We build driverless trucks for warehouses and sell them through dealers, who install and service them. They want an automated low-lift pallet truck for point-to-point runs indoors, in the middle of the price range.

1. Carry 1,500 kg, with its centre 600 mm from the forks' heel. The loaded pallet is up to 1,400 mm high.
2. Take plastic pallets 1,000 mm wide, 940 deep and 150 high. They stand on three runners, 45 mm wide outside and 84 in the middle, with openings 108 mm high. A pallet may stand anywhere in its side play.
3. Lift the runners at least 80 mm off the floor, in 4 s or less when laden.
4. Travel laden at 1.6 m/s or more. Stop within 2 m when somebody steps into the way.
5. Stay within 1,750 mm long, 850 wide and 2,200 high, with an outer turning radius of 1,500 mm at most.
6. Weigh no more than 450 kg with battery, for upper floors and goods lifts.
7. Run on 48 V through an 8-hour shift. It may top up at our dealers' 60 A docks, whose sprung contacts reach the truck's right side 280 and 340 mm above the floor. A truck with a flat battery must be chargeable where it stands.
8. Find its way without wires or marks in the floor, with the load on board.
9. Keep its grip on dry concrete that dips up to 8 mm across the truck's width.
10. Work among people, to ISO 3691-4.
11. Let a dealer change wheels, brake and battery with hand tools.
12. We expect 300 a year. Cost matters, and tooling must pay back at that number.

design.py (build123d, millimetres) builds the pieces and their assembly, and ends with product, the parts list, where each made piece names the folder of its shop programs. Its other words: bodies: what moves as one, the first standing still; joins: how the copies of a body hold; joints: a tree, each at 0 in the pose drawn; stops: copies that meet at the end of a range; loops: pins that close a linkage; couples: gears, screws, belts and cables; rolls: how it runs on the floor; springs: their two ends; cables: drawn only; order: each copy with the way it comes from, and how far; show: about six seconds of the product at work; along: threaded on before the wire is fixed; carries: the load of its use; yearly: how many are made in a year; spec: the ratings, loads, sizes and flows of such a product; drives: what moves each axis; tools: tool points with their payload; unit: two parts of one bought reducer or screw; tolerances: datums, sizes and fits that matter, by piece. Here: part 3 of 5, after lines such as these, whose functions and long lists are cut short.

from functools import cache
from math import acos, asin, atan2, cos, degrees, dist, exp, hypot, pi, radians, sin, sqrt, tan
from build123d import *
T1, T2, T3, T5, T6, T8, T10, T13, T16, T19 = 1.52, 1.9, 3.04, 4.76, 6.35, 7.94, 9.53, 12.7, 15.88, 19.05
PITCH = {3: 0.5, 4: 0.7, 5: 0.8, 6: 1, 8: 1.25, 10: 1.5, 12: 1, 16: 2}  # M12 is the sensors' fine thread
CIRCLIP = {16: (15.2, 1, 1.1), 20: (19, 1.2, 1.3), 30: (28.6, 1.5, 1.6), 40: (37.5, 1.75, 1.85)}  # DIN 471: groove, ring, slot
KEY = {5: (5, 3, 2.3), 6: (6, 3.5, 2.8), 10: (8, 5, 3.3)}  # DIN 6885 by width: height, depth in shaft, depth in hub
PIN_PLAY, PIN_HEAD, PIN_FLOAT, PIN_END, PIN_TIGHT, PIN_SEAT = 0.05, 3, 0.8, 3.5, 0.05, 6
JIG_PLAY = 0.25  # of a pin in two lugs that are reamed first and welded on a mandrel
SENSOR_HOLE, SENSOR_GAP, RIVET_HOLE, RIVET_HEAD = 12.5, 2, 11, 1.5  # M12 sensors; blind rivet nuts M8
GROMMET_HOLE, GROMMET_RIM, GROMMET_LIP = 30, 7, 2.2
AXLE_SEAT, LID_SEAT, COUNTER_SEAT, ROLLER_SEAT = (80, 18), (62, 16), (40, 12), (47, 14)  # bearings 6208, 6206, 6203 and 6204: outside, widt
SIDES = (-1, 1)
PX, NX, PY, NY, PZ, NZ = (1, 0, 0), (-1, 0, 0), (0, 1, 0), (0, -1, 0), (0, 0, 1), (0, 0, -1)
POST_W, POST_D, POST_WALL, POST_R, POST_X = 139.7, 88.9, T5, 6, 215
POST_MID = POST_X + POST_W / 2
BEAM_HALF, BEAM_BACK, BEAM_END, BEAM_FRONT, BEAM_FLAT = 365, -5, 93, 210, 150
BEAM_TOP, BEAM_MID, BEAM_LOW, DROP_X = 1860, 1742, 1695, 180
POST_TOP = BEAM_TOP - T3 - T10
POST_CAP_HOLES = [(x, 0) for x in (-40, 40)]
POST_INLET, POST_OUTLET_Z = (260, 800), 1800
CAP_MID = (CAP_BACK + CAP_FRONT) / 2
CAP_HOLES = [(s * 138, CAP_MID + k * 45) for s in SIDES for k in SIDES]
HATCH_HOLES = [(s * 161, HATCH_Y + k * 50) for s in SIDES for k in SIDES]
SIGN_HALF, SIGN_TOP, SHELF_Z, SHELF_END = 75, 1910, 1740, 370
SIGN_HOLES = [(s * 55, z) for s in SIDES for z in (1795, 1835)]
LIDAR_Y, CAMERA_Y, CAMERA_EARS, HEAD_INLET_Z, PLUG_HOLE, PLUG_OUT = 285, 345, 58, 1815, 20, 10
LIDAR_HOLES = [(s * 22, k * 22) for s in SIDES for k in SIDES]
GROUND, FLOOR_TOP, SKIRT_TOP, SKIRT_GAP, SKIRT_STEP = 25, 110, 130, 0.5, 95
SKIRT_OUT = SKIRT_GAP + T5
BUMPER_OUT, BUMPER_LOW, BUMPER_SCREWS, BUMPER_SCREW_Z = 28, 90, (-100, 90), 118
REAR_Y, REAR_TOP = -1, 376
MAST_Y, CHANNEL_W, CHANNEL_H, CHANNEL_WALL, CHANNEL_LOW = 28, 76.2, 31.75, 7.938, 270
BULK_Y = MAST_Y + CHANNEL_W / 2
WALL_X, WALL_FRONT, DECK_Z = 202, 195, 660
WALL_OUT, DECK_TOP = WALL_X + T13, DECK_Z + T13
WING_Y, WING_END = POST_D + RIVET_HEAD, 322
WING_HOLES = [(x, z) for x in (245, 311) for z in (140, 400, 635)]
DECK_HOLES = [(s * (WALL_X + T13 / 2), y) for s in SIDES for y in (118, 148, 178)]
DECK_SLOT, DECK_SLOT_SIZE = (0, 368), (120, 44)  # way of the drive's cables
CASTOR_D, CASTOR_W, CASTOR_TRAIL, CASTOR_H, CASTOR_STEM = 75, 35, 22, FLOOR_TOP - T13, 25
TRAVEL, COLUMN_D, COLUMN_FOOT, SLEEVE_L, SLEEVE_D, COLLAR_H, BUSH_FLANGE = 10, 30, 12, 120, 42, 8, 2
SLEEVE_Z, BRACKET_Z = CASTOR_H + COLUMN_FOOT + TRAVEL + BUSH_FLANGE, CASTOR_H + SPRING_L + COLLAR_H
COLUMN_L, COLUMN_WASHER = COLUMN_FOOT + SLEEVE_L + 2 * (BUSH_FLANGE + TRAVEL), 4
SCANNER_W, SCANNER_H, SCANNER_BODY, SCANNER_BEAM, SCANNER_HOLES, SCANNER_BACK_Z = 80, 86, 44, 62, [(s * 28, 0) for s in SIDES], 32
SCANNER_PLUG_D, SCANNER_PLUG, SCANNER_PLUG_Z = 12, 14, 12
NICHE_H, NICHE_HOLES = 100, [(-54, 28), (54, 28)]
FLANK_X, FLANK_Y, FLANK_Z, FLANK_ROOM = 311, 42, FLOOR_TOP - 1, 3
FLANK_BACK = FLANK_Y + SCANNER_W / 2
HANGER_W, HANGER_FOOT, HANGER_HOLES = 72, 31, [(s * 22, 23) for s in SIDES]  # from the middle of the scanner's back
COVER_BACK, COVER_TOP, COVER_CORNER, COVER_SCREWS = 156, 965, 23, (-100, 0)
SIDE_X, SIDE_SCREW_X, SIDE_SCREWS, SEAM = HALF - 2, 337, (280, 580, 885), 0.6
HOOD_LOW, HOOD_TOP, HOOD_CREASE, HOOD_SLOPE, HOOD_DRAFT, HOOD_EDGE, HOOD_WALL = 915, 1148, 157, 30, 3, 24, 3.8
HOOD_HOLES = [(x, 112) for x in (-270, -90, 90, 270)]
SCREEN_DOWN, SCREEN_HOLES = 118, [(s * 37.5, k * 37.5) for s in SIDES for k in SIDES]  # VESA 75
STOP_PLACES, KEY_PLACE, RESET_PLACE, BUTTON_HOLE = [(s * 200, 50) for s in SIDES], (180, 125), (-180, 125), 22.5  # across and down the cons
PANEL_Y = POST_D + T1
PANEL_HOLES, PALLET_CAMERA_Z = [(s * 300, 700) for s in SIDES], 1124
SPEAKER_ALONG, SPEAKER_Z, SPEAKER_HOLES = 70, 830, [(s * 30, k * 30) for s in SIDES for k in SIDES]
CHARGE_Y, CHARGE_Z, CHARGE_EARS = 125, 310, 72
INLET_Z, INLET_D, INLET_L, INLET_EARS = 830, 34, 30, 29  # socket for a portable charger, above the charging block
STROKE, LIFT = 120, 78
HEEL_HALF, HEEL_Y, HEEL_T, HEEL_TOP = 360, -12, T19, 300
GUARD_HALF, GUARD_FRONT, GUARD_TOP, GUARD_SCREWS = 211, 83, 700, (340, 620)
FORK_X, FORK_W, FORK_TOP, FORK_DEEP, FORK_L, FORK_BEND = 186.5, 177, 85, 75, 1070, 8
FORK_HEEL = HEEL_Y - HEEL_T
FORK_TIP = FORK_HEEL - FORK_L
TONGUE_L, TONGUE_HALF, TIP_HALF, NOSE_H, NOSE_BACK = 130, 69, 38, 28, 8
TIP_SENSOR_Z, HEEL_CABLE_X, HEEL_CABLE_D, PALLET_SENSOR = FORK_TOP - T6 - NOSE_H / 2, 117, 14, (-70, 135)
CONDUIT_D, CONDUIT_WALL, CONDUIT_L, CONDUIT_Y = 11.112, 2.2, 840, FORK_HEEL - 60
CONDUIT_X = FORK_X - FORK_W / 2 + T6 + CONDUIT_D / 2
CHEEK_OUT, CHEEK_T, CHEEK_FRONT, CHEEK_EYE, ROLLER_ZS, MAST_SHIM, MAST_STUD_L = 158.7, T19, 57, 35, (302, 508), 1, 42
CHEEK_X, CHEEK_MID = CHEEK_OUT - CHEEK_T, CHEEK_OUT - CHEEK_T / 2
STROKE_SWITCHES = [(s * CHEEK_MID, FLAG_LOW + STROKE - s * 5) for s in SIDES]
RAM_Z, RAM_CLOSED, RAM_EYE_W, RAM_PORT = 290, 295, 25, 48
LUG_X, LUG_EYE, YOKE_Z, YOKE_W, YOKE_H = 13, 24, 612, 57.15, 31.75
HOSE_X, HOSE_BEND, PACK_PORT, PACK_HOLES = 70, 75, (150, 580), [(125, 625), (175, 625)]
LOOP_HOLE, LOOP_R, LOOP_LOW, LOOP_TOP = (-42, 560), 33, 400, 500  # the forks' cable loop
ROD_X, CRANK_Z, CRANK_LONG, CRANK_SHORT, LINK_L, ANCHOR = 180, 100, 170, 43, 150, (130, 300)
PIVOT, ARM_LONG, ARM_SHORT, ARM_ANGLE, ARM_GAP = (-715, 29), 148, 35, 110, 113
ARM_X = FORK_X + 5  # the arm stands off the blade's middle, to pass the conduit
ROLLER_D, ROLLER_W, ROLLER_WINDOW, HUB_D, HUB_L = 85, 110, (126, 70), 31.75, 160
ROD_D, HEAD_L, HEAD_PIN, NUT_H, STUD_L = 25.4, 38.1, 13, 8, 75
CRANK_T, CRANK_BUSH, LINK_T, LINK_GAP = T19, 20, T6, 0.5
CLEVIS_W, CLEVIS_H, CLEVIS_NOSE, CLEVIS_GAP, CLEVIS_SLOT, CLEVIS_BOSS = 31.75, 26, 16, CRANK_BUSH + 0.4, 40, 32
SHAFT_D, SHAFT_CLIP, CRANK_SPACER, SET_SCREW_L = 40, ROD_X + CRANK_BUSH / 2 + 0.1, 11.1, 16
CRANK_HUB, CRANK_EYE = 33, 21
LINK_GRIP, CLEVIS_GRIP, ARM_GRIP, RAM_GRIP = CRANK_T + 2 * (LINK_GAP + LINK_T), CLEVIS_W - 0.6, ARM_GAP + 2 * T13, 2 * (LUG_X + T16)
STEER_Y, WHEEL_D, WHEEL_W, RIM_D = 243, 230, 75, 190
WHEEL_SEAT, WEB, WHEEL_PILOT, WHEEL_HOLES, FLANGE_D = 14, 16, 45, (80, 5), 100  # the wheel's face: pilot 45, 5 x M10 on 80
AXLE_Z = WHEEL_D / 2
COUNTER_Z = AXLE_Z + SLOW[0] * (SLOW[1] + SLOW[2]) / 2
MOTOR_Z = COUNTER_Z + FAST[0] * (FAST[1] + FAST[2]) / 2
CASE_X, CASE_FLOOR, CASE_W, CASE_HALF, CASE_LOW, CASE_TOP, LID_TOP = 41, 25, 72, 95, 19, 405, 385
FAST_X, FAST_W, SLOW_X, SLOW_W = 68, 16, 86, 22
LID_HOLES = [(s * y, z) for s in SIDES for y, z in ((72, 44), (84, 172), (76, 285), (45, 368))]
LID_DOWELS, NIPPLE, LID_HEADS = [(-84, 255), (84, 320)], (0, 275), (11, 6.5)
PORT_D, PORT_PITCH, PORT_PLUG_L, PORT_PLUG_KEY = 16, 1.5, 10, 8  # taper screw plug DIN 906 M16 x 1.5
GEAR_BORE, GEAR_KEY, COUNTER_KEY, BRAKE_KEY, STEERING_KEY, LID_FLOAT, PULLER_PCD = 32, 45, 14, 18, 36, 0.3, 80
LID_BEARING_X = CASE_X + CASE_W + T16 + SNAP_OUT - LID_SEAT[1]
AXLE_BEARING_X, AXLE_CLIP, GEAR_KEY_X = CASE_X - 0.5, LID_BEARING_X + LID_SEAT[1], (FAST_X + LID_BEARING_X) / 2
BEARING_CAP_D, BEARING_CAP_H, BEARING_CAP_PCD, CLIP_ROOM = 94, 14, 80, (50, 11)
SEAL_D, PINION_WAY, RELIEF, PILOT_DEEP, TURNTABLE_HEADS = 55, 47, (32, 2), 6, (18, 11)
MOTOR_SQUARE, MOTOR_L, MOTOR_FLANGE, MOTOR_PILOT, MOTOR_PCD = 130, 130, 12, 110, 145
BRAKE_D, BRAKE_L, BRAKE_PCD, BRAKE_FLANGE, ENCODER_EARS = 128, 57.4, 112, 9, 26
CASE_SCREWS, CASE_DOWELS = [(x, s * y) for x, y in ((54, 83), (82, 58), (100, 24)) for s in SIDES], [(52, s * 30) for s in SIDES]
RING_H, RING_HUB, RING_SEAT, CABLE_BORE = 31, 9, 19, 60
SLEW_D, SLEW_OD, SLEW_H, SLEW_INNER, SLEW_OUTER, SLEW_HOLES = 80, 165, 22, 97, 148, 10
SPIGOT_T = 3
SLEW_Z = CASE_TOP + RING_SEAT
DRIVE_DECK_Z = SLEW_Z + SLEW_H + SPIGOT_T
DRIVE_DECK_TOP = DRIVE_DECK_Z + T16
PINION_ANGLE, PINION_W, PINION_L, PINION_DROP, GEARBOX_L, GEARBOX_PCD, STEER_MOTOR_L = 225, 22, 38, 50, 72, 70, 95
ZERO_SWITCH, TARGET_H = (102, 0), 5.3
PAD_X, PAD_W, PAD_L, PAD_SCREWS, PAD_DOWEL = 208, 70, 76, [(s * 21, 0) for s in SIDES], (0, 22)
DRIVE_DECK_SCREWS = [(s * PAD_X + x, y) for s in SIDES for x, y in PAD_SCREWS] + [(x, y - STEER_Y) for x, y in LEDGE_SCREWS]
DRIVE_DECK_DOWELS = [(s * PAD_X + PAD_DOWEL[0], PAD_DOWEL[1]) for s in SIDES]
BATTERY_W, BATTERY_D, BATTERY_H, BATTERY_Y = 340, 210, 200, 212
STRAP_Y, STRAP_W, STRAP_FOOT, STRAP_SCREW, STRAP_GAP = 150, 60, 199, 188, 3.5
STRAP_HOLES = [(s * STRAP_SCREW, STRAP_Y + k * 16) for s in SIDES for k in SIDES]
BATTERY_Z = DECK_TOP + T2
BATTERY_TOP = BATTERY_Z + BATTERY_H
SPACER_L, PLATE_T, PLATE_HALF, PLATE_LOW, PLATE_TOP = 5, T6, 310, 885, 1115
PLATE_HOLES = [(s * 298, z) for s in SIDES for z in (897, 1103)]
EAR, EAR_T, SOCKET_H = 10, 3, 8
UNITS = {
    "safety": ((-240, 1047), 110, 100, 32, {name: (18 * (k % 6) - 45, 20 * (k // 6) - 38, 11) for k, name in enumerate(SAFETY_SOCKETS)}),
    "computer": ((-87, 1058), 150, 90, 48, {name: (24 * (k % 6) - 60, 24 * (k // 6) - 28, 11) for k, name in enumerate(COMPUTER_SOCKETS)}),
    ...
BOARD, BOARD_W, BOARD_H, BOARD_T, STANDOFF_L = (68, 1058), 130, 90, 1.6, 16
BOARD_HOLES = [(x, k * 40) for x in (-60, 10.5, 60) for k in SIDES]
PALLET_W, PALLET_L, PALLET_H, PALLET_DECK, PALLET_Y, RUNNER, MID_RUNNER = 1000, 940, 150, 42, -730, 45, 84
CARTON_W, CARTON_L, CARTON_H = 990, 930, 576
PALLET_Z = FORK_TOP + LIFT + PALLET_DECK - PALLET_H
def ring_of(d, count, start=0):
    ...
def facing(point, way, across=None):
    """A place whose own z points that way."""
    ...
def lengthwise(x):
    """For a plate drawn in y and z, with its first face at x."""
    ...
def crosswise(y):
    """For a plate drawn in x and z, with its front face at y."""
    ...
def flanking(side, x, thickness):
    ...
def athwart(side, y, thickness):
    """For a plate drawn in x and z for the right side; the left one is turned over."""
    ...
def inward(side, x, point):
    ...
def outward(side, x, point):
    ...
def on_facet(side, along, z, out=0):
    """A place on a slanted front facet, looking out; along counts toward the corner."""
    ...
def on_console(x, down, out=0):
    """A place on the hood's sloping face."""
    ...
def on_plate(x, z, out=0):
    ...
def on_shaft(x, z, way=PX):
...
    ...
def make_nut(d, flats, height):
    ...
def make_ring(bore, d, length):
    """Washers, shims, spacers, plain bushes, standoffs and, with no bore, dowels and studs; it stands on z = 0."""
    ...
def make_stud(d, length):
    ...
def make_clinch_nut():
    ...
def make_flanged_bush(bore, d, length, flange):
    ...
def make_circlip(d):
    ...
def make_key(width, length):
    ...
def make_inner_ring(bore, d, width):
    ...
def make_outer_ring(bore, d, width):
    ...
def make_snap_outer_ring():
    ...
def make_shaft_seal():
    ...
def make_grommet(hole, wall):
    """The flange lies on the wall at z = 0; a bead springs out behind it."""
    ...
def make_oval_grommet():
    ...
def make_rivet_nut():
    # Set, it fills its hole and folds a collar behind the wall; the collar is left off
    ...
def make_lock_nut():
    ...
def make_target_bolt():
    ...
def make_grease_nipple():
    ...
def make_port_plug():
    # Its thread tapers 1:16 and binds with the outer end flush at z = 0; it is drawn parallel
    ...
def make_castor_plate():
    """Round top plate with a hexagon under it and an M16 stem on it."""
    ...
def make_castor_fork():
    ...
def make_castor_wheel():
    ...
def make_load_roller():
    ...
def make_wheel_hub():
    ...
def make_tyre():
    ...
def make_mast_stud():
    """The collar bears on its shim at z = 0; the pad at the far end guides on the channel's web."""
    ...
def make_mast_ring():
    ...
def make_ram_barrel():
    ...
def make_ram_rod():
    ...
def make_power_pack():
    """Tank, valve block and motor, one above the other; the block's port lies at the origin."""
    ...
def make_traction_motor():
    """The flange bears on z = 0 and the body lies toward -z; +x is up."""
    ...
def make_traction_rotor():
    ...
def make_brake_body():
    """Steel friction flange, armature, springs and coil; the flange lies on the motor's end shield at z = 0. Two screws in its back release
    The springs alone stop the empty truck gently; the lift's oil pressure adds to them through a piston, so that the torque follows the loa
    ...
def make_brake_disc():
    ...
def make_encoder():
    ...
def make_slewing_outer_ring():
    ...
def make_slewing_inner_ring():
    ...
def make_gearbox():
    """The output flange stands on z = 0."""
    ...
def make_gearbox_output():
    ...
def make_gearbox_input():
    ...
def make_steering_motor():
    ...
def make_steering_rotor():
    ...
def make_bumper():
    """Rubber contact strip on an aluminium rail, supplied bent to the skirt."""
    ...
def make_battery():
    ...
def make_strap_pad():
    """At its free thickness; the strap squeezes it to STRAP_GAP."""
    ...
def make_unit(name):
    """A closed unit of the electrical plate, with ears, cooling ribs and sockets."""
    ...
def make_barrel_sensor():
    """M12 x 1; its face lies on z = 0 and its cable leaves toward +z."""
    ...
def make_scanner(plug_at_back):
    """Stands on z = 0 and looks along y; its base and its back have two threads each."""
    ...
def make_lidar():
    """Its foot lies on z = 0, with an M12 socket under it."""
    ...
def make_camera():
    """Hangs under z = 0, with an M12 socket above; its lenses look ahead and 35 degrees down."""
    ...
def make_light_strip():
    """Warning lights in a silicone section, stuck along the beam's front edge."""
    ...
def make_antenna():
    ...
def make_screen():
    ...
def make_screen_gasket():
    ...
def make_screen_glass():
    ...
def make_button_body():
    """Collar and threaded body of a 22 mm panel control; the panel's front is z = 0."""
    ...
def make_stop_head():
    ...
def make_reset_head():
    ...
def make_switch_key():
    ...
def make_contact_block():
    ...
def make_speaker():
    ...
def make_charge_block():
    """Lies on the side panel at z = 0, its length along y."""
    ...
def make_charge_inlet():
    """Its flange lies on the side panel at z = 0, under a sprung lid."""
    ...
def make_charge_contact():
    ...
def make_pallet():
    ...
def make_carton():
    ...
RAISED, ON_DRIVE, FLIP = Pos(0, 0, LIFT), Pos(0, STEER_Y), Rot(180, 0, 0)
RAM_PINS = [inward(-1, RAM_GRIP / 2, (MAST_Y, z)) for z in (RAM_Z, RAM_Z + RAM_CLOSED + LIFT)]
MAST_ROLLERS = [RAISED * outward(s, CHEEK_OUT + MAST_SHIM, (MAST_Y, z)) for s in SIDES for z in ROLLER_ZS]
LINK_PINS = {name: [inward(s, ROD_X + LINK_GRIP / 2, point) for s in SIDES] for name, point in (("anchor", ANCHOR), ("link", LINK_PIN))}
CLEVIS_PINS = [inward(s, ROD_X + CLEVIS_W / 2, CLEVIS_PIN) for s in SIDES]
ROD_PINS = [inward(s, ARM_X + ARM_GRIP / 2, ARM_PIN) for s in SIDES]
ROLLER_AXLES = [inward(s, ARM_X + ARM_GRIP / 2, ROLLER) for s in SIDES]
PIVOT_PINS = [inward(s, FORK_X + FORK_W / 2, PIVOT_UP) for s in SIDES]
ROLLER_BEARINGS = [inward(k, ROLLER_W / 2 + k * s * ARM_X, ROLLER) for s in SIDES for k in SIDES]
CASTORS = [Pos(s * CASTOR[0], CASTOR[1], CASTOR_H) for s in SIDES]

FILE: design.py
GROMMETS = [*[facing((s * POST_INLET[0], POST_D, POST_INLET[1]), PY) for s in SIDES], facing((-POST_X, POST_D / 2, POST_OUTLET_Z), PX)]
AXLE, COUNTERSHAFT, MOTOR = on_shaft(0, AXLE_Z), on_shaft(0, COUNTER_Z), on_shaft(CASE_X, MOTOR_Z)
AXLE_BEARING, LID_BEARING, BEARING_CAP = on_shaft(AXLE_BEARING_X, AXLE_Z), on_shaft(LID_BEARING_X, AXLE_Z), on_shaft(CASE_X + CASE_W + T16, AXLE_Z)
COUNTER_BEARINGS = [on_shaft(CASE_X + CASE_FLOOR, COUNTER_Z, NX), on_shaft(CASE_X + CASE_W, COUNTER_Z)]
CASE, LID = ON_DRIVE * lengthwise(CASE_X), ON_DRIVE * lengthwise(CASE_X + CASE_W)
BRAKE = on_shaft(CASE_X - MOTOR_L, MOTOR_Z, NX)
GEARBOX = ON_DRIVE * Pos(*PINION, DRIVE_DECK_TOP)
GEARBOX_SHAFT, STEERING_MOTOR = GEARBOX * Rot(0, 0, PINION_TURN), GEARBOX * Pos(0, 0, GEARBOX_L)
SCREEN, STOPS, KEY_SWITCH, RESET = on_console(0, SCREEN_DOWN), [on_console(*p) for p in STOP_PLACES], on_console(*KEY_PLACE), on_console(*RESET_PLACE)
SPEAKER, CHARGER, INLET = on_facet(-1, SPEAKER_ALONG, SPEAKER_Z, -T1), *[outward(1, SIDE_X, (CHARGE_Y, z)) for z in (CHARGE_Z, INLET_Z)]
FLANK_SCANNERS, HANGERS = [Pos(s * FLANK_X, FLANK_Y, FLANK_Z) * FLIP for s in SIDES], [Pos(s * FLANK_X, FLANK_BACK, FLOOR_TOP - T13) for s in SIDES]
SCANNER_BASE, SCANNER_BACK = [facing((*p, 0), NZ) for p in SCANNER_HOLES], [facing((x, -SCANNER_W / 2, SCANNER_BACK_Z), NY) for x, _ in SCANNER_HOLES]
BACK_PLUG = facing((0, -SCANNER_W / 2, SCANNER_PLUG_Z), NY)
LIDAR, BOARD_PLACE = Pos(0, LIDAR_Y, SHELF_Z) * FLIP, on_plate(*BOARD, STANDOFF_L - PLATE_T)
CAMERAS = [(Pos(0, CAMERA_Y, SHELF_Z), T3), (facing((0, POST_D, PALLET_CAMERA_Z), PY), T1)]  # toward the nose and onto the forks, each with the sheet that holds it
TURNED_OVER = Rot(0, 180, 0)

TIP_SENSORS = [RAISED * facing((s * FORK_X, FORK_TIP + 2, TIP_SENSOR_Z), PY) for s in SIDES]
HEEL_SENSOR = RAISED * facing((PALLET_SENSOR[0], FORK_HEEL + 2, PALLET_SENSOR[1]), PY)
SWITCHES = [*[facing((x, CHEEK_FRONT + SENSOR_GAP, z), PY) for x, z in STROKE_SWITCHES], ON_DRIVE * Pos(*ZERO_SWITCH, CASE_TOP + RING_H + TARGET_H + SENSOR_GAP)]
# Three sensors are clamped between two nuts, three are screwed into their plate and locked by one: place, where the plate begins along it, and its thickness
CLAMPED_SENSORS = [*[(place, NOSE_BACK - 2, T5) for place in TIP_SENSORS], (SWITCHES[2], DRIVE_DECK_Z - SWITCHES[2].position.Z, T16)]
SCREWED_SENSORS = [*[(place, BULK_Y - place.position.Y, T13) for place in SWITCHES[:2]], (HEEL_SENSOR, -2, HEEL_T)]


def pinned(x, point, turn=0):
    """For a piece of the linkage, drawn about one of its pins."""
    return facing((x, *point), PX) * Rot(0, 0, turn)


def along_rod(side, distance):
    return pinned(side * ROD_X, CLEVIS_PIN, ROD_TURN) * facing((-distance, 0, 0), NX)


def crank_nipple(side):
    return pinned(side * ROD_X, CRANK, CRANK_TURN) * facing((0, -CRANK_SHORT - CRANK_EYE, 0), NY)


def clipped(pins, grip):
    return [pin * Pos(0, 0, grip + PIN_FLOAT + 0.05) for pin in pins]


def keyed(d, width, z):
    return facing((d / 2 - KEY[width][1], 0, z), PX, PZ)


if __name__ == "__main__":
    assembly = Compound(children=[
        crosswise(BULK_Y + T13) * make_bulkhead(),  # Bulkhead-1
        *[flanking(s, WALL_X, T13) * make_side_wall() for s in SIDES],  # Side wall
        *[place * make_floor_plate() for place in (Pos(0, 0, FLOOR_TOP) * TURNED_OVER, Pos(0, 0, FLOOR_TOP - T13))],  # Floor plate
        *[Pos(s * WALL_X, MAST_Y, CHANNEL_LOW) * Rot(0, 0, 90 * s) * make_guide_channel() for s in SIDES],  # Guide channel
        *[athwart(s, WING_Y, T8) * make_wing_plate() for s in SIDES],  # Wing plate
        *[athwart(s, REAR_Y - T8, T8) * make_rear_plate() for s in SIDES],  # Rear plate
        Pos(0, 0, GROUND) * make_skirt(),  # Skirt-1
        *[flanking(s, LUG_X, T16) * make_foot_lug() for s in SIDES],  # Foot lug
        *[flanking(s, ROD_X - CRANK_T / 2, CRANK_T) * make_anchor_lug() for s in SIDES],  # Anchor lug
        *[Pos(s * PAD_X, STEER_Y, DRIVE_DECK_Z - T16) * make_deck_pad() for s in SIDES],  # Deck pad
        Pos(0, 0, DRIVE_DECK_Z - T16) * make_deck_ledge(),  # Deck ledge-1
        *[place * make_castor_bracket() for place in (Pos(0, 0, BRACKET_Z + T13) * TURNED_OVER, Pos(0, 0, BRACKET_Z))],  # Castor bracket
        Pos(0, 0, DECK_Z) * make_upper_deck(),  # Upper deck-1
        *[Pos(x, y, DECK_TOP) * make_cap_screw(6, 20) for x, y in DECK_HOLES],  # Deck screw
        Pos(*DECK_SLOT, DECK_TOP) * make_oval_grommet(),  # Deck grommet-1
        *[facing((x, BULK_Y + T13, z), PY) * make_grommet(GROMMET_HOLE, T13) for x, z in ((HOSE_X, PACK_PORT[1]), LOOP_HOLE)],  # Bulkhead grommet
        *[place * make_castor_plate() for place in CASTORS],  # Castor plate
        *[place * make_castor_fork() for place in CASTORS],  # Castor fork
        *[place * facing((0, -CASTOR_TRAIL, CASTOR_D / 2 - CASTOR_H), PX) * make_castor_wheel() for place in CASTORS],  # Castor wheel
        *[place * Pos(0, 0, SLEEVE_Z - CASTOR_H) * make_guide_sleeve() for place in CASTORS],  # Guide sleeve
        *[place * Pos(0, 0, SLEEVE_Z - CASTOR_H) * end * make_flanged_bush(30, 34, 26, 42) for place in CASTORS for end in (FLIP, Pos(0, 0, SLEEVE_L))],  # Guide bush
        *[place * make_guide_column() for place in CASTORS],  # Guide column
        *[place * make_castor_spring() for place in CASTORS],  # Castor spring
        *[place * Pos(0, 0, COLUMN_L) * make_ring(10.5, 40, COLUMN_WASHER) for place in CASTORS],  # Column washer
        *[place * Pos(0, 0, COLUMN_L + COLUMN_WASHER) * make_cap_screw(10, 25) for place in CASTORS],  # Column screw

        Pos(-POST_MID, POST_D / 2, FLOOR_TOP) * make_left_post(),  # Left post-1
        Pos(POST_MID, POST_D / 2, FLOOR_TOP) * make_right_post(),  # Right post-1
        *[Pos(s * POST_MID, POST_D / 2, POST_TOP) * make_post_cap() for s in SIDES],  # Post cap
        *[place * make_grommet(GROMMET_HOLE, POST_WALL) for place in GROMMETS],  # Post grommet
        *[facing((s * x, POST_D, z), PY) * make_rivet_nut() for s in SIDES for x, z in WING_HOLES],  # Post nut
        *[facing((s * x, WING_Y + T8, z), PY) * make_cap_screw(8, 30) for s in SIDES for x, z in WING_HOLES],  # Post screw
        crosswise(BEAM_BACK + T2) * make_beam_back(),  # Beam back-1
        Pos(0, 0, BEAM_LOW) * make_beam_front(),  # Beam front-1
        Pos(0, 0, BEAM_TOP - T3) * make_beam_top(),  # Beam top-1
        Pos(0, 0, BEAM_LOW) * make_beam_floor(),  # Beam floor-1
        Pos(0, 0, BEAM_MID - T2) * make_beam_hatch(),  # Beam hatch-1
        *[Pos(x, y, BEAM_MID + T2) * make_clinch_nut() for x, y in HATCH_HOLES],  # Hatch nut
        *[Pos(x, y, BEAM_MID - T2) * FLIP * make_button_screw(5, 10) for x, y in HATCH_HOLES],  # Hatch screw
        facing((0, BEAM_FRONT, HEAD_INLET_Z), PY) * make_grommet(GROMMET_HOLE, T2),  # Beam grommet-1
        Pos(0, 0, BEAM_TOP) * make_light_strip(),  # Light strip-1
        *[Pos(s * POST_MID + x, POST_D / 2, BEAM_TOP) * make_button_screw(8, 12) for s in SIDES for x, _ in POST_CAP_HOLES],  # Beam screw
        Pos(0, CAP_MID, BEAM_TOP) * make_antenna(),  # Antenna-1
        Pos(0, CAP_MID, BEAM_TOP) * make_sensor_cap(),  # Sensor cap-1
        *[Pos(x, y, BEAM_TOP - T3) * FLIP * make_cap_screw(4, 12) for x, y in CAP_HOLES],  # Cap screw
        Pos(0, BEAM_FRONT, SHELF_Z) * make_name_plate(),  # Name plate-1
        *[facing((x, BEAM_FRONT - T2, z), NY) * make_clinch_nut() for x, z in SIGN_HOLES],  # Name plate nut
        *[facing((x, BEAM_FRONT + T3, z), PY) * make_button_screw(5, 10) for x, z in SIGN_HOLES],  # Name plate screw
        LIDAR * make_lidar(),  # Lidar-1
        *[LIDAR * Pos(x, y, -T3) * FLIP * make_button_screw(4, 10) for x, y in LIDAR_HOLES],  # Lidar screw
        *[place * make_camera() for place, _ in CAMERAS],  # Camera
        *[place * Pos(s * CAMERA_EARS, 0, sheet) * make_clinch_nut() for place, sheet in CAMERAS for s in SIDES],  # Camera nut
        *[place * Pos(s * CAMERA_EARS, 0, -3) * FLIP * make_button_screw(5, 10) for place, _ in CAMERAS for s in SIDES],  # Camera screw

        Pos(0, 0, FLOOR_TOP) * make_front_cover(),  # Front cover-1
        *[on_facet(s, along, DECK_Z + T13 / 2) * make_button_screw(6, 12) for s in SIDES for along in COVER_SCREWS],  # Cover screw
        Pos(0, 0, FLOOR_TOP) * make_left_panel(),  # Left panel-1
        Pos(0, 0, FLOOR_TOP) * make_right_panel(),  # Right panel-1
        *[facing((s * SIDE_SCREW_X, PANEL_Y, z), PY) * make_button_screw(5, 10) for s in SIDES for z in SIDE_SCREWS],  # Side panel screw
        Pos(0, POST_D, DECK_TOP) * make_back_panel(),  # Back panel-1
        *[facing((x, PANEL_Y, z), PY) * make_button_screw(5, 10) for x, z in PANEL_HOLES],  # Back panel screw
        Pos(0, 0, HOOD_LOW) * make_hood(),  # Hood-1
        *[Pos(x, y, HOOD_TOP - HOOD_WALL - T1) * FLIP * make_clinch_nut() for x, y in HOOD_HOLES],  # Hood nut
        *[Pos(x, y, HOOD_TOP) * make_button_screw(5, 10) for x, y in HOOD_HOLES],  # Hood screw
        Pos(0, 0, BUMPER_LOW) * make_bumper(),  # Bumper-1
        *[on_facet(s, along, BUMPER_SCREW_Z, SKIRT_OUT + 7.5) * make_button_screw(4, 12) for s in SIDES for along in BUMPER_SCREWS],  # Bumper screw

        RAISED * crosswise(HEEL_Y) * make_heel_plate(),  # Heel plate-1
        *[RAISED * Pos(s * FORK_X, 0) * make_fork_blade() for s in SIDES],  # Fork blade
        *[RAISED * Pos(s * FORK_X, FORK_TIP, FORK_TOP - T6 - NOSE_H) * make_fork_nose() for s in SIDES],  # Fork nose
        *[RAISED * facing((s * CONDUIT_X, CONDUIT_Y, TIP_SENSOR_Z), NY) * make_conduit() for s in SIDES],  # Conduit
        *[RAISED * facing((s * HEEL_CABLE_X, HEEL_Y, TIP_SENSOR_Z), PY) * make_grommet(HEEL_CABLE_D, HEEL_T) for s in SIDES],  # Heel grommet
        *[RAISED * flanking(s, CHEEK_X, CHEEK_T) * make_carriage_cheek() for s in SIDES],  # Carriage cheek
        RAISED * Pos(0, MAST_Y, YOKE_Z + YOKE_H / 2) * make_yoke(),  # Yoke-1
        *[RAISED * Pos(0, MAST_Y, RAM_Z + RAM_CLOSED) * flanking(s, LUG_X, T16) * make_head_lug() for s in SIDES],  # Head lug
        *[place * make_mast_stud() for place in MAST_ROLLERS],  # Mast roller stud
        *[place * make_mast_ring() for place in MAST_ROLLERS],  # Mast roller
        *[place * FLIP * make_ring(16.5, 40, MAST_SHIM) for place in MAST_ROLLERS],  # Mast roller shim
        *[place * Pos(0, 0, -MAST_SHIM - CHEEK_T) * FLIP * make_lock_nut() for place in MAST_ROLLERS],  # Mast roller nut
        RAISED * make_mast_guard(),  # Mast guard-1
        *[RAISED * facing((s * CHEEK_MID, HEEL_Y - T2, z), NY) * make_button_screw(6, 12) for s in SIDES for z in GUARD_SCREWS],  # Guard screw
        Pos(0, MAST_Y, RAM_Z) * make_ram_barrel(),  # Cylinder barrel-1
        RAISED * Pos(0, MAST_Y, RAM_Z) * make_ram_rod(),  # Cylinder rod-1
        *[place * make_ram_pin() for place in RAM_PINS],  # Ram pin
        *[place * make_circlip(20) for place in clipped(RAM_PINS, RAM_GRIP)],  # Ram circlip
        *[facing((s * (LUG_X + T16 / 2), MAST_Y - (20 - JIG_PLAY) / 2 - SET_SCREW_L, place.position.Z), NY) * make_set_screw(6, SET_SCREW_L) for place in RAM_PINS for s in SIDES],  # Ram set screw
        Pos(WALL_OUT, *PACK_PORT) * make_power_pack(),  # Power pack-1
        *[inward(1, WALL_X, point) * make_cap_screw(10, 30) for point in PACK_HOLES],  # Power pack screw

        pinned(0, CRANK) * make_long_shaft(),  # Long shaft-1
        *[facing((s * CHEEK_MID, MAST_Y - (SHAFT_D - PIN_PLAY) / 2 - SET_SCREW_L, CRANK[1]), NY) * make_set_screw(6, SET_SCREW_L) for s in SIDES],  # Shaft set screw
        *[outward(s, CHEEK_OUT + 0.05, CRANK) * make_crank_spacer() for s in SIDES],  # Crank spacer
        *[facing((s * (SHAFT_CLIP + 0.05), *CRANK), (s, 0, 0), (0, -s, 0)) * make_circlip(SHAFT_D) for s in SIDES],  # Shaft circlip
        *[pinned(s * ROD_X - CRANK_T / 2, CRANK, CRANK_TURN) * make_bell_crank() for s in SIDES],  # Bell crank
        *[pinned(s * ROD_X - CRANK_BUSH / 2, CRANK) * make_ring(SHAFT_D, SHAFT_D + 4, CRANK_BUSH) for s in SIDES],  # Crank hub bush
        *[pinned(s * ROD_X - CRANK_BUSH / 2, CLEVIS_PIN) * make_ring(20, 23, CRANK_BUSH) for s in SIDES],  # Crank eye bush
        *[crank_nipple(s) * make_grease_nipple() for s in SIDES],  # Crank nipple
        *[pinned(s * ROD_X - 7.5, LINK_PIN) * make_ring(16, 18, 15) for s in SIDES],  # Crank bush
        *[pinned(s * ROD_X - 7.5, ANCHOR) * make_ring(16, 18, 15) for s in SIDES],  # Anchor bush
        *[pinned(s * ROD_X + x, LINK_PIN, LINK_TURN) * make_link() for s in SIDES for x in (-LINK_GRIP / 2, LINK_GRIP / 2 - LINK_T)],  # Link
        *[place * make_link_pin() for pair in LINK_PINS.values() for place in pair],  # Link pin
        *[place * make_circlip(16) for pair in LINK_PINS.values() for place in clipped(pair, LINK_GRIP)],  # Link circlip
        *[pinned(s * ROD_X, CLEVIS_PIN, ROD_TURN) * make_clevis() for s in SIDES],  # Clevis
        *[place * make_clevis_pin() for place in CLEVIS_PINS],  # Clevis pin
        *[place * make_circlip(20) for place in clipped(CLEVIS_PINS, CLEVIS_GRIP)],  # Clevis circlip
        *[along_rod(s, CLEVIS_SLOT + 8 + STUD_L) * make_stud(16, STUD_L) for s in SIDES],  # Rod stud
        *[along_rod(s, d) * make_nut(16, 24, NUT_H) for s in SIDES for d in (CLEVIS_SLOT + CLEVIS_BOSS, BAR_START - NUT_H)],  # Rod nut
        *[along_rod(s, BAR_START) * make_push_rod() for s in SIDES],  # Push rod
        *[pinned(s * ARM_X, ARM_PIN, ROD_TURN) * make_rod_head() for s in SIDES],  # Rod head
        *[inward(k, ARM_GAP / 2 - 0.5 + k * s * ARM_X, ARM_PIN) * make_ring(16, 18, 20) for s in SIDES for k in SIDES],  # Rod head bush
        *[place * make_rod_pin() for place in ROD_PINS],  # Rod pin
        *[place * make_circlip(16) for place in clipped(ROD_PINS, ARM_GRIP)],  # Rod circlip
        *[pinned(s * ARM_X + x, PIVOT_UP, ARM_TURN) * make_arm_plate() for s in SIDES for x in (-ARM_GRIP / 2, ARM_GAP / 2)],  # Arm plate
        *[pinned(s * FORK_X, PIVOT_UP) * make_arm_hub() for s in SIDES],  # Arm hub
        *[outward(k, HUB_L / 2 + k * s * FORK_X, PIVOT_UP) * make_flanged_bush(20, 23, 21.5, 30) for s in SIDES for k in SIDES],  # Arm bush
        *[place * make_pivot_pin() for place in PIVOT_PINS],  # Pivot pin
        *[place * make_circlip(20) for place in clipped(PIVOT_PINS, FORK_W)],  # Pivot circlip
        *[pinned(s * ARM_X, ROLLER) * make_load_roller() for s in SIDES],  # Load roller
        *[place * make_outer_ring(20, *ROLLER_SEAT) for place in ROLLER_BEARINGS],  # Roller bearing outer ring
        *[place * make_inner_ring(20, *ROLLER_SEAT) for place in ROLLER_BEARINGS],  # Roller bearing inner ring
        *[place * FLIP * make_ring(20, 28, 1) for place in ROLLER_BEARINGS],  # Roller shim
        *[place * make_roller_axle() for place in ROLLER_AXLES],  # Roller axle
        *[place * make_circlip(20) for place in clipped(ROLLER_AXLES, ARM_GRIP)],  # Roller circlip

        AXLE * make_wheel_axle(),  # Wheel axle-1
        AXLE * make_wheel_hub(),  # Wheel hub-1
        AXLE * make_tyre(),  # Tyre-1
        *[AXLE * Pos(*p, WHEEL_SEAT - WEB) * FLIP * make_cap_screw(10, 30) for p in ring_of(*WHEEL_HOLES)],  # Wheel screw
        on_shaft(FAST_X, AXLE_Z) * make_wheel_gear(),  # Wheel gear-1
        AXLE * keyed(GEAR_BORE, 10, GEAR_KEY_X) * make_key(10, GEAR_KEY),  # Wheel gear key-1
        on_shaft(AXLE_CLIP + 0.05, AXLE_Z) * make_circlip(30),  # Axle circlip-1
        AXLE_BEARING * make_outer_ring(40, *AXLE_SEAT),  # Axle bearing outer ring-1
        AXLE_BEARING * make_inner_ring(40, *AXLE_SEAT),  # Axle bearing inner ring-1
        LID_BEARING * make_snap_outer_ring(),  # Lid bearing outer ring-1
        LID_BEARING * make_inner_ring(30, *LID_SEAT),  # Lid bearing inner ring-1
        on_shaft(CASE_X + CASE_FLOOR - 7, AXLE_Z) * make_shaft_seal(),  # Shaft seal-1
        COUNTERSHAFT * make_countershaft(),  # Countershaft-1
        on_shaft(CASE_X + CASE_FLOOR, COUNTER_Z) * make_counter_gear(),  # Counter gear-1
        COUNTERSHAFT * keyed(20, 6, FAST_X + FAST_W / 2 - 0.5) * make_key(6, COUNTER_KEY),  # Counter key-1
        *[place * make_outer_ring(17, *COUNTER_SEAT) for place in COUNTER_BEARINGS],  # Counter bearing outer ring
        *[place * make_inner_ring(17, *COUNTER_SEAT) for place in COUNTER_BEARINGS],  # Counter bearing inner ring
        CASE * make_gear_case(),  # Gear case-1
        on_shaft(CASE_X, COUNTER_Z, NX) * make_port_plug(),  # Port plug-1
        LID * make_case_lid(),  # Case lid-1
        *[LID * Pos(*p, -13) * make_ring(0, 6, 24) for p in LID_DOWELS],  # Lid dowel
        *[LID * Pos(*p, T16 - LID_HEADS[1]) * make_cap_screw(6, 20) for p in LID_HOLES],  # Lid screw
        LID * Pos(*NIPPLE, T16) * make_grease_nipple(),  # Grease nipple-1
        BEARING_CAP * make_bearing_cap(),  # Bearing cap-1
        *[BEARING_CAP * Pos(*p, BEARING_CAP_H) * make_cap_screw(5, 25) for p in ring_of(BEARING_CAP_PCD, 4, 45)],  # Bearing cap screw
        MOTOR * make_traction_motor(),  # Traction motor-1
        MOTOR * make_traction_rotor(),  # Traction rotor-1
        *[MOTOR * Pos(*p, -MOTOR_FLANGE) * FLIP * make_cap_screw(8, 25) for p in ring_of(MOTOR_PCD, 4, 45)],  # Motor screw
        on_shaft(FAST_X - 1, MOTOR_Z) * make_motor_pinion(),  # Motor pinion-1
        on_shaft(0, MOTOR_Z) * keyed(19, 6, FAST_X + FAST_W / 2) * make_key(6, 14),  # Motor key-1
        on_shaft(FAST_X + FAST_W + 1, MOTOR_Z) * make_ring(6.6, 22, 2),  # Motor pinion washer-1
        on_shaft(FAST_X + FAST_W + 3, MOTOR_Z) * make_cap_screw(6, 14),  # Motor pinion screw-1
        BRAKE * make_brake_body(),  # Brake body-1
        BRAKE * make_brake_disc(),  # Brake disc-1
        BRAKE * keyed(20, 6, BRAKE_FLANGE + 10) * make_key(6, BRAKE_KEY),  # Brake key-1
        *[BRAKE * Pos(*p, BRAKE_L) * make_cap_screw(6, 70) for p in ring_of(BRAKE_PCD, 3, 180)],  # Brake screw
        BRAKE * Pos(0, 0, BRAKE_L) * make_encoder(),  # Encoder-1
        *[BRAKE * Pos(0, s * ENCODER_EARS, BRAKE_L + 3) * make_cap_screw(3, 8) for s in SIDES],  # Encoder screw
        ON_DRIVE * Pos(0, 0, CASE_TOP) * make_ring_gear(),  # Ring gear-1
        ON_DRIVE * Pos(*ZERO_SWITCH, CASE_TOP + RING_H) * make_target_bolt(),  # Zero target-1
        *[ON_DRIVE * Pos(*p, CASE_TOP - 15) * make_ring(0, 8, 30) for p in CASE_DOWELS],  # Case dowel
        *[ON_DRIVE * Pos(*p, CASE_TOP + RING_H - TURNTABLE_HEADS[1]) * make_cap_screw(10, 40) for p in CASE_SCREWS],  # Turntable screw
        ON_DRIVE * Pos(0, 0, SLEW_Z) * make_slewing_outer_ring(),  # Slewing bearing outer ring-1
        ON_DRIVE * Pos(0, 0, SLEW_Z) * make_slewing_inner_ring(),  # Slewing bearing inner ring-1
        *[ON_DRIVE * Pos(*p, SLEW_Z + SLEW_H - 5.4) * make_cap_screw(5, 30) for p in ring_of(SLEW_OUTER, SLEW_HOLES)],  # Outer ring screw
        *[ON_DRIVE * Pos(*p, DRIVE_DECK_TOP) * make_cap_screw(5, 35) for p in ring_of(SLEW_INNER, SLEW_HOLES)],  # Inner ring screw
        ON_DRIVE * Pos(0, 0, SLEW_Z + SLEW_H) * make_bearing_spigot(),  # Bearing spigot-1
        ON_DRIVE * Pos(0, 0, DRIVE_DECK_Z) * make_drive_deck(),  # Drive deck-1
        *[ON_DRIVE * Pos(*p, DRIVE_DECK_Z - 9.5) * make_ring(0, 8, 20) for p in DRIVE_DECK_DOWELS],  # Deck dowel
        *[ON_DRIVE * Pos(*p, DRIVE_DECK_TOP) * make_cap_screw(10, 30) for p in DRIVE_DECK_SCREWS],  # Drive deck screw
        ON_DRIVE * Pos(0, 0, DRIVE_DECK_TOP) * make_grommet(CABLE_BORE, T16 + SPIGOT_T + 7),  # Spigot grommet-1
        GEARBOX * make_gearbox(),  # Gearbox-1
        GEARBOX_SHAFT * make_gearbox_output(),  # Gearbox output-1
        GEARBOX * make_gearbox_input(),  # Gearbox input-1
        *[GEARBOX * Pos(*p, -T16) * FLIP * make_cap_screw(5, 25) for p in ring_of(GEARBOX_PCD, 4, 45)],  # Gearbox screw
        GEARBOX_SHAFT * Pos(0, 0, -PINION_DROP) * make_steering_pinion(),  # Steering pinion-1
        GEARBOX_SHAFT * keyed(16, 5, PINION_L / 2 - PINION_DROP + 0.25) * make_key(5, STEERING_KEY),  # Steering key-1
        GEARBOX * Pos(0, 0, -PINION_DROP) * FLIP * make_ring(5.5, 18, 2),  # Steering pinion washer-1
        GEARBOX * Pos(0, 0, -PINION_DROP - 2) * FLIP * make_cap_screw(5, 12),  # Steering pinion screw-1
        STEERING_MOTOR * make_steering_motor(),  # Steering motor-1

        STEERING_MOTOR * make_steering_rotor(),  # Steering rotor-1
        *[STEERING_MOTOR * Pos(*p, 7) * make_cap_screw(5, 16) for p in ring_of(GEARBOX_PCD, 4, 45)],  # Steering motor screw

        Pos(0, BATTERY_Y, DECK_TOP) * make_battery_tray(),  # Battery tray-1
        Pos(0, BATTERY_Y, BATTERY_Z) * make_battery(),  # Battery-1
        Pos(0, STRAP_Y, BATTERY_Z) * make_battery_strap(),  # Battery strap-1
        Pos(0, STRAP_Y, BATTERY_TOP + STRAP_GAP) * make_strap_pad(),  # Strap pad-1
        *[Pos(x, y, BATTERY_Z + T2) * make_cap_screw(6, 16) for x, y in STRAP_HOLES],  # Strap screw
        on_plate(0, 0, -PLATE_T) * make_electrical_plate(),  # Electrical plate-1
        *[facing((x, PANEL_Y, z), PY) * make_ring(5.3, 10, SPACER_L) for x, z in PLATE_HOLES],  # Plate spacer
        *[on_plate(x, z) * make_cap_screw(5, 20) for x, z in PLATE_HOLES],  # Plate screw
        on_plate(*UNITS["safety"][0]) * make_unit("safety"),  # Safety controller-1
        on_plate(*UNITS["computer"][0]) * make_unit("computer"),  # Navigation computer-1
        on_plate(*UNITS["converter"][0]) * make_unit("converter"),  # Converter-1
        on_plate(*UNITS["precharge"][0]) * make_unit("precharge"),  # Precharge resistor-1
        on_plate(*UNITS["steering"][0]) * make_unit("steering"),  # Steering drive-1
        on_plate(*UNITS["traction"][0]) * make_unit("traction"),  # Traction drive-1
        on_plate(*UNITS["fuse"][0]) * make_unit("fuse"),  # Fuse holder-1
        on_plate(*UNITS["contactor"][0]) * make_unit("contactor"),  # Main contactor-1
        on_plate(*UNITS["charge"][0]) * make_unit("charge"),  # Charge contactor-1
        on_plate(*UNITS["junction"][0]) * make_unit("junction"),  # Junction box-1
        *[on_plate(*UNITS[name][0]) * Pos(*p, EAR_T) * make_cap_screw(4, 10) for name in UNITS for p in unit_holes(name)],  # Unit screw
        BOARD_PLACE * make_interface_board(),  # Interface board-1
        *[BOARD_PLACE * Pos(*p, -STANDOFF_L) * make_ring(3, 4.2, STANDOFF_L) for p in BOARD_HOLES],  # Standoff
        *[BOARD_PLACE * Pos(*p, BOARD_T) * make_cap_screw(3, 8) for p in BOARD_HOLES],  # Board screw
        *[place * make_scanner(True) for place in SCANNERS],  # Floor scanner
        *[place * over * make_scanner_niche() for place, over in zip(SCANNERS, (Pos(0, 0, NICHE_H) * TURNED_OVER, Pos()))],  # Scanner niche
        *[place * over * make_niche_floor() for place, over in zip(SCANNERS, (TURNED_OVER, Pos(0, 0, -T2)))],  # Niche floor
        *[place * Pos(*p, -T2) * FLIP * make_cap_screw(4, 10) for place in SCANNERS for p in SCANNER_HOLES],  # Scanner screw
        *[place * Pos(p) * make_cap_screw(5, 12) for place in SCANNERS for p in NICHE_HOLES],  # Niche screw
        *[place * make_scanner(False) for place in FLANK_SCANNERS],  # Flank scanner
        *[place * make_scanner_hanger() for place in HANGERS],  # Scanner hanger
        *[place * hole * Pos(0, 0, T3) * make_button_screw(4, 10) for place in FLANK_SCANNERS for hole in SCANNER_BACK],  # Flank scanner screw
        *[place * Pos(*p, -T3) * FLIP * make_button_screw(5, 12) for place in HANGERS for p in HANGER_HOLES],  # Hanger screw
        *[place * make_barrel_sensor() for place in TIP_SENSORS],  # Tip sensor
        HEEL_SENSOR * make_barrel_sensor(),  # Pallet sensor-1
        *[place * make_barrel_sensor() for place in SWITCHES],  # Proximity switch
        *[place * Pos(0, 0, z - 4) * make_nut(12, 17, 4) for place, z, _ in CLAMPED_SENSORS],  # Sensor front nut
        *[place * Pos(0, 0, z + plate) * make_nut(12, 17, 4) for place, z, plate in CLAMPED_SENSORS + SCREWED_SENSORS],  # Sensor back nut
        SCREEN * make_screen(),  # Screen-1
        SCREEN * make_screen_gasket(),  # Screen gasket-1
        SCREEN * make_screen_glass(),  # Screen glass-1
        *[SCREEN * Pos(*p, -HOOD_WALL) * FLIP * make_button_screw(4, 10) for p in SCREEN_HOLES],  # Screen screw
        *[place * make_button_body() for place in STOPS],  # Stop button
        *[place * make_stop_head() for place in STOPS],  # Stop button head
        *[place * Pos(0, 0, -HOOD_WALL) * FLIP * make_ring(22, 29, 6) for place in STOPS],  # Stop button nut
        *[place * make_contact_block() for place in STOPS],  # Stop button contacts
        KEY_SWITCH * make_button_body(),  # Key switch-1
        KEY_SWITCH * make_switch_key(),  # Key switch key-1
        KEY_SWITCH * Pos(0, 0, -HOOD_WALL) * FLIP * make_ring(22, 29, 6),  # Key switch nut-1
        KEY_SWITCH * make_contact_block(),  # Key switch contacts-1
        RESET * make_button_body(),  # Reset button-1
        RESET * make_reset_head(),  # Reset button head-1
        RESET * Pos(0, 0, -HOOD_WALL) * FLIP * make_ring(22, 29, 6),  # Reset button nut-1
        RESET * make_contact_block(),  # Reset button contacts-1
        SPEAKER * make_speaker(),  # Speaker-1
        *[SPEAKER * Pos(*p, T1) * make_button_screw(4, 8) for p in SPEAKER_HOLES],  # Speaker screw
        CHARGER * make_charge_block(),  # Charging block-1
        *[CHARGER * Pos(0, k * 30, 6) * make_charge_contact() for k in SIDES],  # Charging contact
        *[CHARGER * Pos(0, k * CHARGE_EARS, -T1) * FLIP * make_clinch_nut() for k in SIDES],  # Charging block nut
        *[CHARGER * Pos(0, k * CHARGE_EARS, 6) * make_button_screw(5, 12) for k in SIDES],  # Charging block screw
        INLET * make_charge_inlet(),  # Charging socket-1
        *[INLET * Pos(0, k * INLET_EARS, -T1) * FLIP * make_clinch_nut() for k in SIDES],  # Charging socket nut
        *[INLET * Pos(0, k * INLET_EARS, 4) * make_button_screw(5, 10) for k in SIDES],  # Charging socket screw

        Pos(0, PALLET_Y, PALLET_Z) * make_pallet(),  # Pallet-1
        *[Pos(0, PALLET_Y, PALLET_Z + PALLET_H + k * CARTON_H) * make_carton() for k in range(2)],  # Carton
    ])


# ---- The product

STEEL, BLACK, BLUE, ZINC = "mild steel S235", "#232426 paint", "#1f9ce8 paint", "zinc steel"
MADE = {
    (STEEL, BLACK): ["Bulkhead", "Side wall", "Floor plate", "Wing plate", "Rear plate", "Skirt", "Foot lug", "Anchor lug", "Deck pad", "Deck ledge", "Castor bracket", "Upper deck", "Beam top",
                     "Fork blade", "Fork nose", "Conduit", "Head lug", "Push rod", "Rod head", "Arm plate", "Arm hub", "Drive deck", "Guide sleeve", "Scanner hanger"],
    (STEEL, BLUE): ["Left post", "Right post", "Post cap"],
    (STEEL, ZINC): ["Crank spacer", "Bearing spigot"],
    ("structural steel S355", BLACK): ["Guide channel", "Heel plate", "Yoke"],
    ("structural steel S690", BLACK): ["Carriage cheek"],
    ("structural steel S355", ZINC): ["Bell crank", "Link", "Clevis"],
    ("steel DC01", BLACK): ["Beam back", "Beam front", "Beam floor", "Beam hatch", "Left panel", "Right panel", "Back panel", "Mast guard", "Scanner niche", "Niche floor",
                            "Battery tray", "Battery strap"],
    ("steel DC01", BLUE): ["Front cover"],
    ("aluminium 5052-H32", "#c9ccd0 paint"): ["Name plate"],
    ("aluminium 5052-H32", "aluminium"): ["Electrical plate"],
    ("aluminium 6061-T6", "aluminium"): ["Gear case", "Case lid", "Bearing cap"],
    ("alloy steel 42CrMo4", "blackened steel"): ["Long shaft", "Link pin", "Clevis pin", "Rod pin", "Roller axle", "Pivot pin", "Ram pin"],
    ("alloy steel 42CrMo4", "steel"): ["Wheel axle"],
    ("steel C45", "blackened steel"): ["Ring gear"],
    ("steel C45", "chrome"): ["Guide column"],
    ("case-hardening steel 16MnCr5", "steel"): ["Wheel gear", "Counter gear", "Countershaft", "Motor pinion", "Steering pinion"],
    ("spring steel", "blackened steel"): ["Castor spring"],
    ("ABS", "#1f9ce8 plastic"): ["Sensor cap"],
    ("ABS", "#232426 plastic"): ["Hood"],
    ("FR4", "green"): ["Interface board"],
}
# Screws and studs are class 8.8. Those of the drive unit, the castor struts and all set screws go in with medium threadlocker.
STANDARD = {
    "ISO4762 M3x8": ["Board screw", "Encoder screw"], "ISO4762 M4x10": ["Unit screw", "Scanner screw"], "ISO4762 M4x12": ["Cap screw"],
    "ISO4762 M5x12": ["Niche screw", "Steering pinion screw"], "ISO4762 M5x16": ["Steering motor screw"], "ISO4762 M5x20": ["Plate screw"], "ISO4762 M5x25": ["Gearbox screw", "Bearing cap screw"],
    "ISO4762 M5x30": ["Outer ring screw"], "ISO4762 M5x35": ["Inner ring screw"],
    "ISO4762 M6x14": ["Motor pinion screw"], "ISO4762 M6x16": ["Strap screw"], "ISO4762 M6x20": ["Lid screw", "Deck screw"], "ISO4762 M6x70": ["Brake screw"],
    "ISO4762 M8x25": ["Motor screw"], "ISO4762 M8x30": ["Post screw"], "ISO4017 M8x16": ["Zero target"],
    "ISO4762 M10x25": ["Column screw"], "ISO4762 M10x30": ["Power pack screw", "Drive deck screw", "Wheel screw"], "ISO4762 M10x40": ["Turntable screw"],
    "ISO7380 M4x8": ["Speaker screw"], "ISO7380 M4x10": ["Lidar screw", "Screen screw", "Flank scanner screw"],
    "ISO7380 M5x10": ["Name plate screw", "Camera screw", "Side panel screw", "Back panel screw", "Hood screw", "Hatch screw", "Charging socket screw"],
    "ISO7380 M4x12": ["Bumper screw"], "ISO7380 M5x12": ["Charging block screw", "Hanger screw"], "ISO7380 M6x12": ["Cover screw", "Guard screw"], "ISO7380 M8x12": ["Beam screw"],
    f"ISO4026 M6x{SET_SCREW_L}": ["Shaft set screw", "Ram set screw"], "ISO7040 M16": ["Mast roller nut"], "ISO4035 M16": ["Rod nut"], f"ROD M16x{STUD_L}": ["Rod stud"],
    "CLINCH M5": ["Name plate nut", "Camera nut", "Hood nut", "Hatch nut", "Charging block nut", "Charging socket nut"], f"STANDOFF M3x{STANDOFF_L}": ["Standoff"],
    "ISO2338 6x24": ["Lid dowel"], "ISO2338 8x20": ["Deck dowel"], "ISO2338 8x30": ["Case dowel"],
    # These bearings are sealed and of C3 clearance, part of which their fits take up
    "BEARING 6204": ["Roller bearing outer ring", "Roller bearing inner ring"], "BEARING 6203": ["Counter bearing outer ring", "Counter bearing inner ring"],
}


def thread(d, depth, *places, male=False, pitch=None):
    """Threads of a bought unit, each going in against its place's z."""
    places = [place if isinstance(place, Location) else Pos(place) for place in places]
    return [{"male": male, "d": d, "pitch": pitch or PITCH[d], "from": list(place.position), "to": list((place * Pos(0, 0, -depth)).position)} for place in places]


def under(points, z=0):
    return [facing((*p, z), NZ) for p in points]


def bought(name, material, finish, grams, threads=(), **more):
    return {"bought": name, "material": material, "finish": finish, "grams": grams, **({"threads": threads} if threads else {}), **more}


def circlip(d, grams):
    floor, thick, slot = CIRCLIP[d]
    return bought(f"shaft circlip DIN 471 {d} x {thick}, groove {floor} x {slot}", "spring steel", "blackened spring steel", grams)


def key(width, length, grams):
    return bought(f"parallel key DIN6885 A {width} x {KEY[width][0]} x {length}, steel C45", "steel C45", "bright steel", grams)


def grommet(size, wall, grams):
    return bought(f"push-in rubber grommet for a {size} mm hole, {wall} mm panel", "rubber", "black rubber", grams, flexible=True)


def bush(name, grams):
    return bought(name, "mild steel strip with sintered bronze and PTFE lining", "tin-plated steel", grams)


CASTOR_UNIT = "heavy swivel castor with M16 x 25 stem, 75 x 35 polyurethane, 300 kg"
MAST_UNIT = f"combined mast roller 60 with M16 x {MAST_STUD_L} stud, 12 kN radial"
RAM_UNIT = f"hydraulic cylinder 40/25 x {STROKE}, single acting with breather, eye ends for 20 mm pins, swivel elbow G 1/4, 180 bar"
WHEEL_UNIT = "drive wheel 230 x 75, polyurethane cast on an iron centre, pilot 45, five holes on 80, 1100 kg"
TRACTION_UNIT = "brushless servo motor 48 V 1570 W, 5 N m, 3000 rpm, 130 flange, with rear shaft"
BRAKE_UNIT = ("spring-applied brake, hydraulically amplified with the load, 5 N m up to 20 bar and 16 N m from 125 bar, 24 V 30 W, bore 20, 128 x 57.4, "
              "with steel flange, varistor and two hand-release screws")
SLEW_UNIT = "bolted crossed roller bearing 80 x 165 x 22, static 50.9 kN"
GEARBOX_UNIT = "planetary gearbox 35:1, 60 flange, 50 N m, keyed input for a 14 shaft"
STEERING_UNIT = "brushless servo motor 48 V 400 W, 1.27 N m, 3000 rpm, 60 flange, with safety-rated absolute encoder"
STOP_UNIT = "mushroom emergency stop for a 22.3 hole, two NC contacts, 24 V 3 A"
KEY_UNIT = "on-off key switch for a 22.3 hole, 60 V 10 A"
RESET_UNIT = "flush push button for a 22.3 hole, one NO contact, 24 V 3 A"
SCREEN_UNIT = "touch screen 10.1 inch, 24 V 8 W, VESA 75"
CHARGE_UNIT = "charging collector, two copper contacts, 60 V 60 A"
AXLE_BEARING_UNIT = "ball bearing 6208-2RS, 40 x 80 x 18, C3 clearance"
LID_BEARING_UNIT = "ball bearing 6206-2RS NR, 30 x 62 x 16, with snap ring, C3 clearance"
PANEL_THREAD, RING_THREAD = thread(22, 12.5, (0, 0, -0.5), male=True, pitch=1.5), thread(22, 6, (0, 0, 6), pitch=1.5)
SENSOR_THREAD = thread(12, 38, (0, 0, 38), male=True)
BOUGHT = {
    "Castor plate": bought(CASTOR_UNIT, ZINC, ZINC, 240, thread(16, CASTOR_STEM, (0, 0, CASTOR_STEM), male=True)),
    "Castor fork": bought(CASTOR_UNIT, ZINC, ZINC, 480),
    "Castor wheel": bought(CASTOR_UNIT, "polyurethane on steel", "#b8321e plastic", 520),
    "Mast roller stud": bought(MAST_UNIT, "bearing steel", "steel", 300, thread(16, 12, (0, 0, 24 - MAST_STUD_L), male=True)),
    "Mast roller": bought(MAST_UNIT, "bearing steel", "steel", 320),
    "Cylinder barrel": bought(RAM_UNIT, "steel", BLACK, 2230),
    "Cylinder rod": bought(RAM_UNIT, "steel, hard chromed", "chrome", 1350),
    "Power pack": bought("hydraulic power pack 48 V 840 W, 1.0 cc gear pump, 0.7 l tank, 160 bar relief, check valve, gauge port, 24 V start relay and lowering valve "
                         "with a pressure-compensated flow regulator of 3 l/min", "aluminium", "dark grey paint", 8000,
                         thread(10, 22, *[facing((0, y - PACK_PORT[0], z - PACK_PORT[1]), NX) for y, z in PACK_HOLES])),
    "Crank hub bush": bush("wrapped composite bush 40 x 44 x 20", 40),
    "Crank eye bush": bought("wrapped bush 20 x 23 x 20, POM lining with grease pockets and a grease hole, 140 MPa", "mild steel strip with sintered bronze and POM lining", "tin-plated steel", 13),
    "Guide bush": bush("flanged composite bush 30 x 34 x 26, flange 42", 45),
    "Arm bush": bush("flanged composite bush 20 x 23 x 21.5, flange 30", 20),
    "Crank bush": bush("wrapped composite bush 16 x 18 x 15", 6),
    "Anchor bush": bush("wrapped composite bush 16 x 18 x 15", 6),
    "Rod head bush": bush("wrapped composite bush 16 x 18 x 20", 8),
    **{name: circlip(16, 0.7) for name in ("Link circlip", "Rod circlip")},
    **{name: circlip(20, 1.3) for name in ("Ram circlip", "Clevis circlip", "Pivot circlip", "Roller circlip")},
    "Axle circlip": circlip(30, 3.3), "Shaft circlip": circlip(SHAFT_D, 6),
    "Wheel gear key": key(10, GEAR_KEY, 27), "Counter key": key(6, COUNTER_KEY, 3.6), "Motor key": key(6, 14, 3.6), "Brake key": key(6, BRAKE_KEY, 4.7), "Steering key": key(5, STEERING_KEY, 6.9),
    "Roller shim": bought("shim ring 20 x 28 x 1, steel, DIN 988", "steel", "bright steel", 2.4),
    "Mast roller shim": bought("shim washer 16.5 x 40 x 1, steel; 0.5 to 1.5 as the frame asks", "steel", "bright steel", 8),
    "Post nut": bought("blind rivet nut M8, flat head, sheet 3-5.5, steel", ZINC, ZINC, 7.3, thread(8, 8, (0, 0, -11))),
    "Column washer": bought("thick washer 10.5 x 40 x 4, steel", "steel", ZINC, 37),
    "Motor pinion washer": bought("large washer DIN 440 6.6 x 22 x 2", "steel", ZINC, 5.4),
    "Steering pinion washer": bought("large washer DIN 440 5.5 x 18 x 2", "steel", ZINC, 3.6),
    "Plate spacer": bought(f"round spacer M5 x {SPACER_L}, bore 5.3, outside 10, aluminium", "aluminium", "aluminium", 0.8),
    "Load roller": bought(f"load roller {ROLLER_D} x {ROLLER_W} for powered pallet trucks, cast polyurethane 93 Shore A on steel, seats for 6204, 1000 kg", "polyurethane on steel", "#b8321e plastic", 1900),
    "Wheel hub": bought(WHEEL_UNIT, "cast iron", "dark grey paint", 5500),
    "Tyre": bought(WHEEL_UNIT, "polyurethane", "#b8321e plastic", 1100),
    "Axle bearing outer ring": bought(AXLE_BEARING_UNIT, "bearing steel", "steel", 235),
    "Axle bearing inner ring": bought(AXLE_BEARING_UNIT, "bearing steel", "steel", 135),
    "Lid bearing outer ring": bought(LID_BEARING_UNIT, "bearing steel", "steel", 135),
    "Lid bearing inner ring": bought(LID_BEARING_UNIT, "bearing steel", "steel", 70),
    "Port plug": bought(f"taper screw plug DIN906 M{PORT_D}x{PORT_PITCH}, steel, hexagon socket {PORT_PLUG_KEY}", STEEL, "blackened steel", 12.3,
                        thread(PORT_D, PORT_PLUG_L, (0, 0, 0), male=True, pitch=PORT_PITCH)),  # goes in with thread sealant
    "Shaft seal": bought("rotary shaft seal 40 x 55 x 7, type A, nbr", "rubber", "black rubber", 17),
    "Post grommet": grommet(GROMMET_HOLE, 5, 4), "Bulkhead grommet": grommet(GROMMET_HOLE, 13, 6), "Heel grommet": grommet(HEEL_CABLE_D, 19, 3),
    "Spigot grommet": grommet(CABLE_BORE, 26, 22), "Deck grommet": grommet("120 x 44", 13, 22), "Beam grommet": grommet(GROMMET_HOLE, 2, 3),
    "Strap pad": bought("self-adhesive EPDM sponge strip 50 x 5, 300 long", "foam", "black rubber", 11),
    **{name: bought("cone-head grease nipple M6", "steel", ZINC, 3, thread(6, 5.5, (0, 0, 0), male=True)) for name in ("Grease nipple", "Crank nipple")},
    "Traction motor": bought(TRACTION_UNIT, "aluminium", BLACK, 5300, thread(6, 16, *under(ring_of(BRAKE_PCD, 3, 180), -MOTOR_L))),
    "Traction rotor": bought(TRACTION_UNIT, "steel", "steel", 2700, thread(6, 15, (0, 0, FAST_X + FAST_W + 0.5 - CASE_X))),
    "Brake body": bought(BRAKE_UNIT, STEEL, ZINC, 3200, thread(3, 8, *[(0, s * ENCODER_EARS, BRAKE_L) for s in SIDES])),
    "Brake disc": bought(BRAKE_UNIT, "steel hub, aluminium disc with linings", "dark grey", 255),
    "Encoder": bought("safety-rated magnetic encoder 5 V, two redundant sine and cosine channels, with magnet for the shaft end", "PA6", "black plastic", 45),
    "Slewing bearing outer ring": bought(SLEW_UNIT, "bearing steel", "ground steel", 1479),
    "Slewing bearing inner ring": bought(SLEW_UNIT, "bearing steel", "ground steel", 1121, thread(5, SLEW_H, *[(*p, SLEW_H) for p in ring_of(SLEW_INNER, SLEW_HOLES)])),
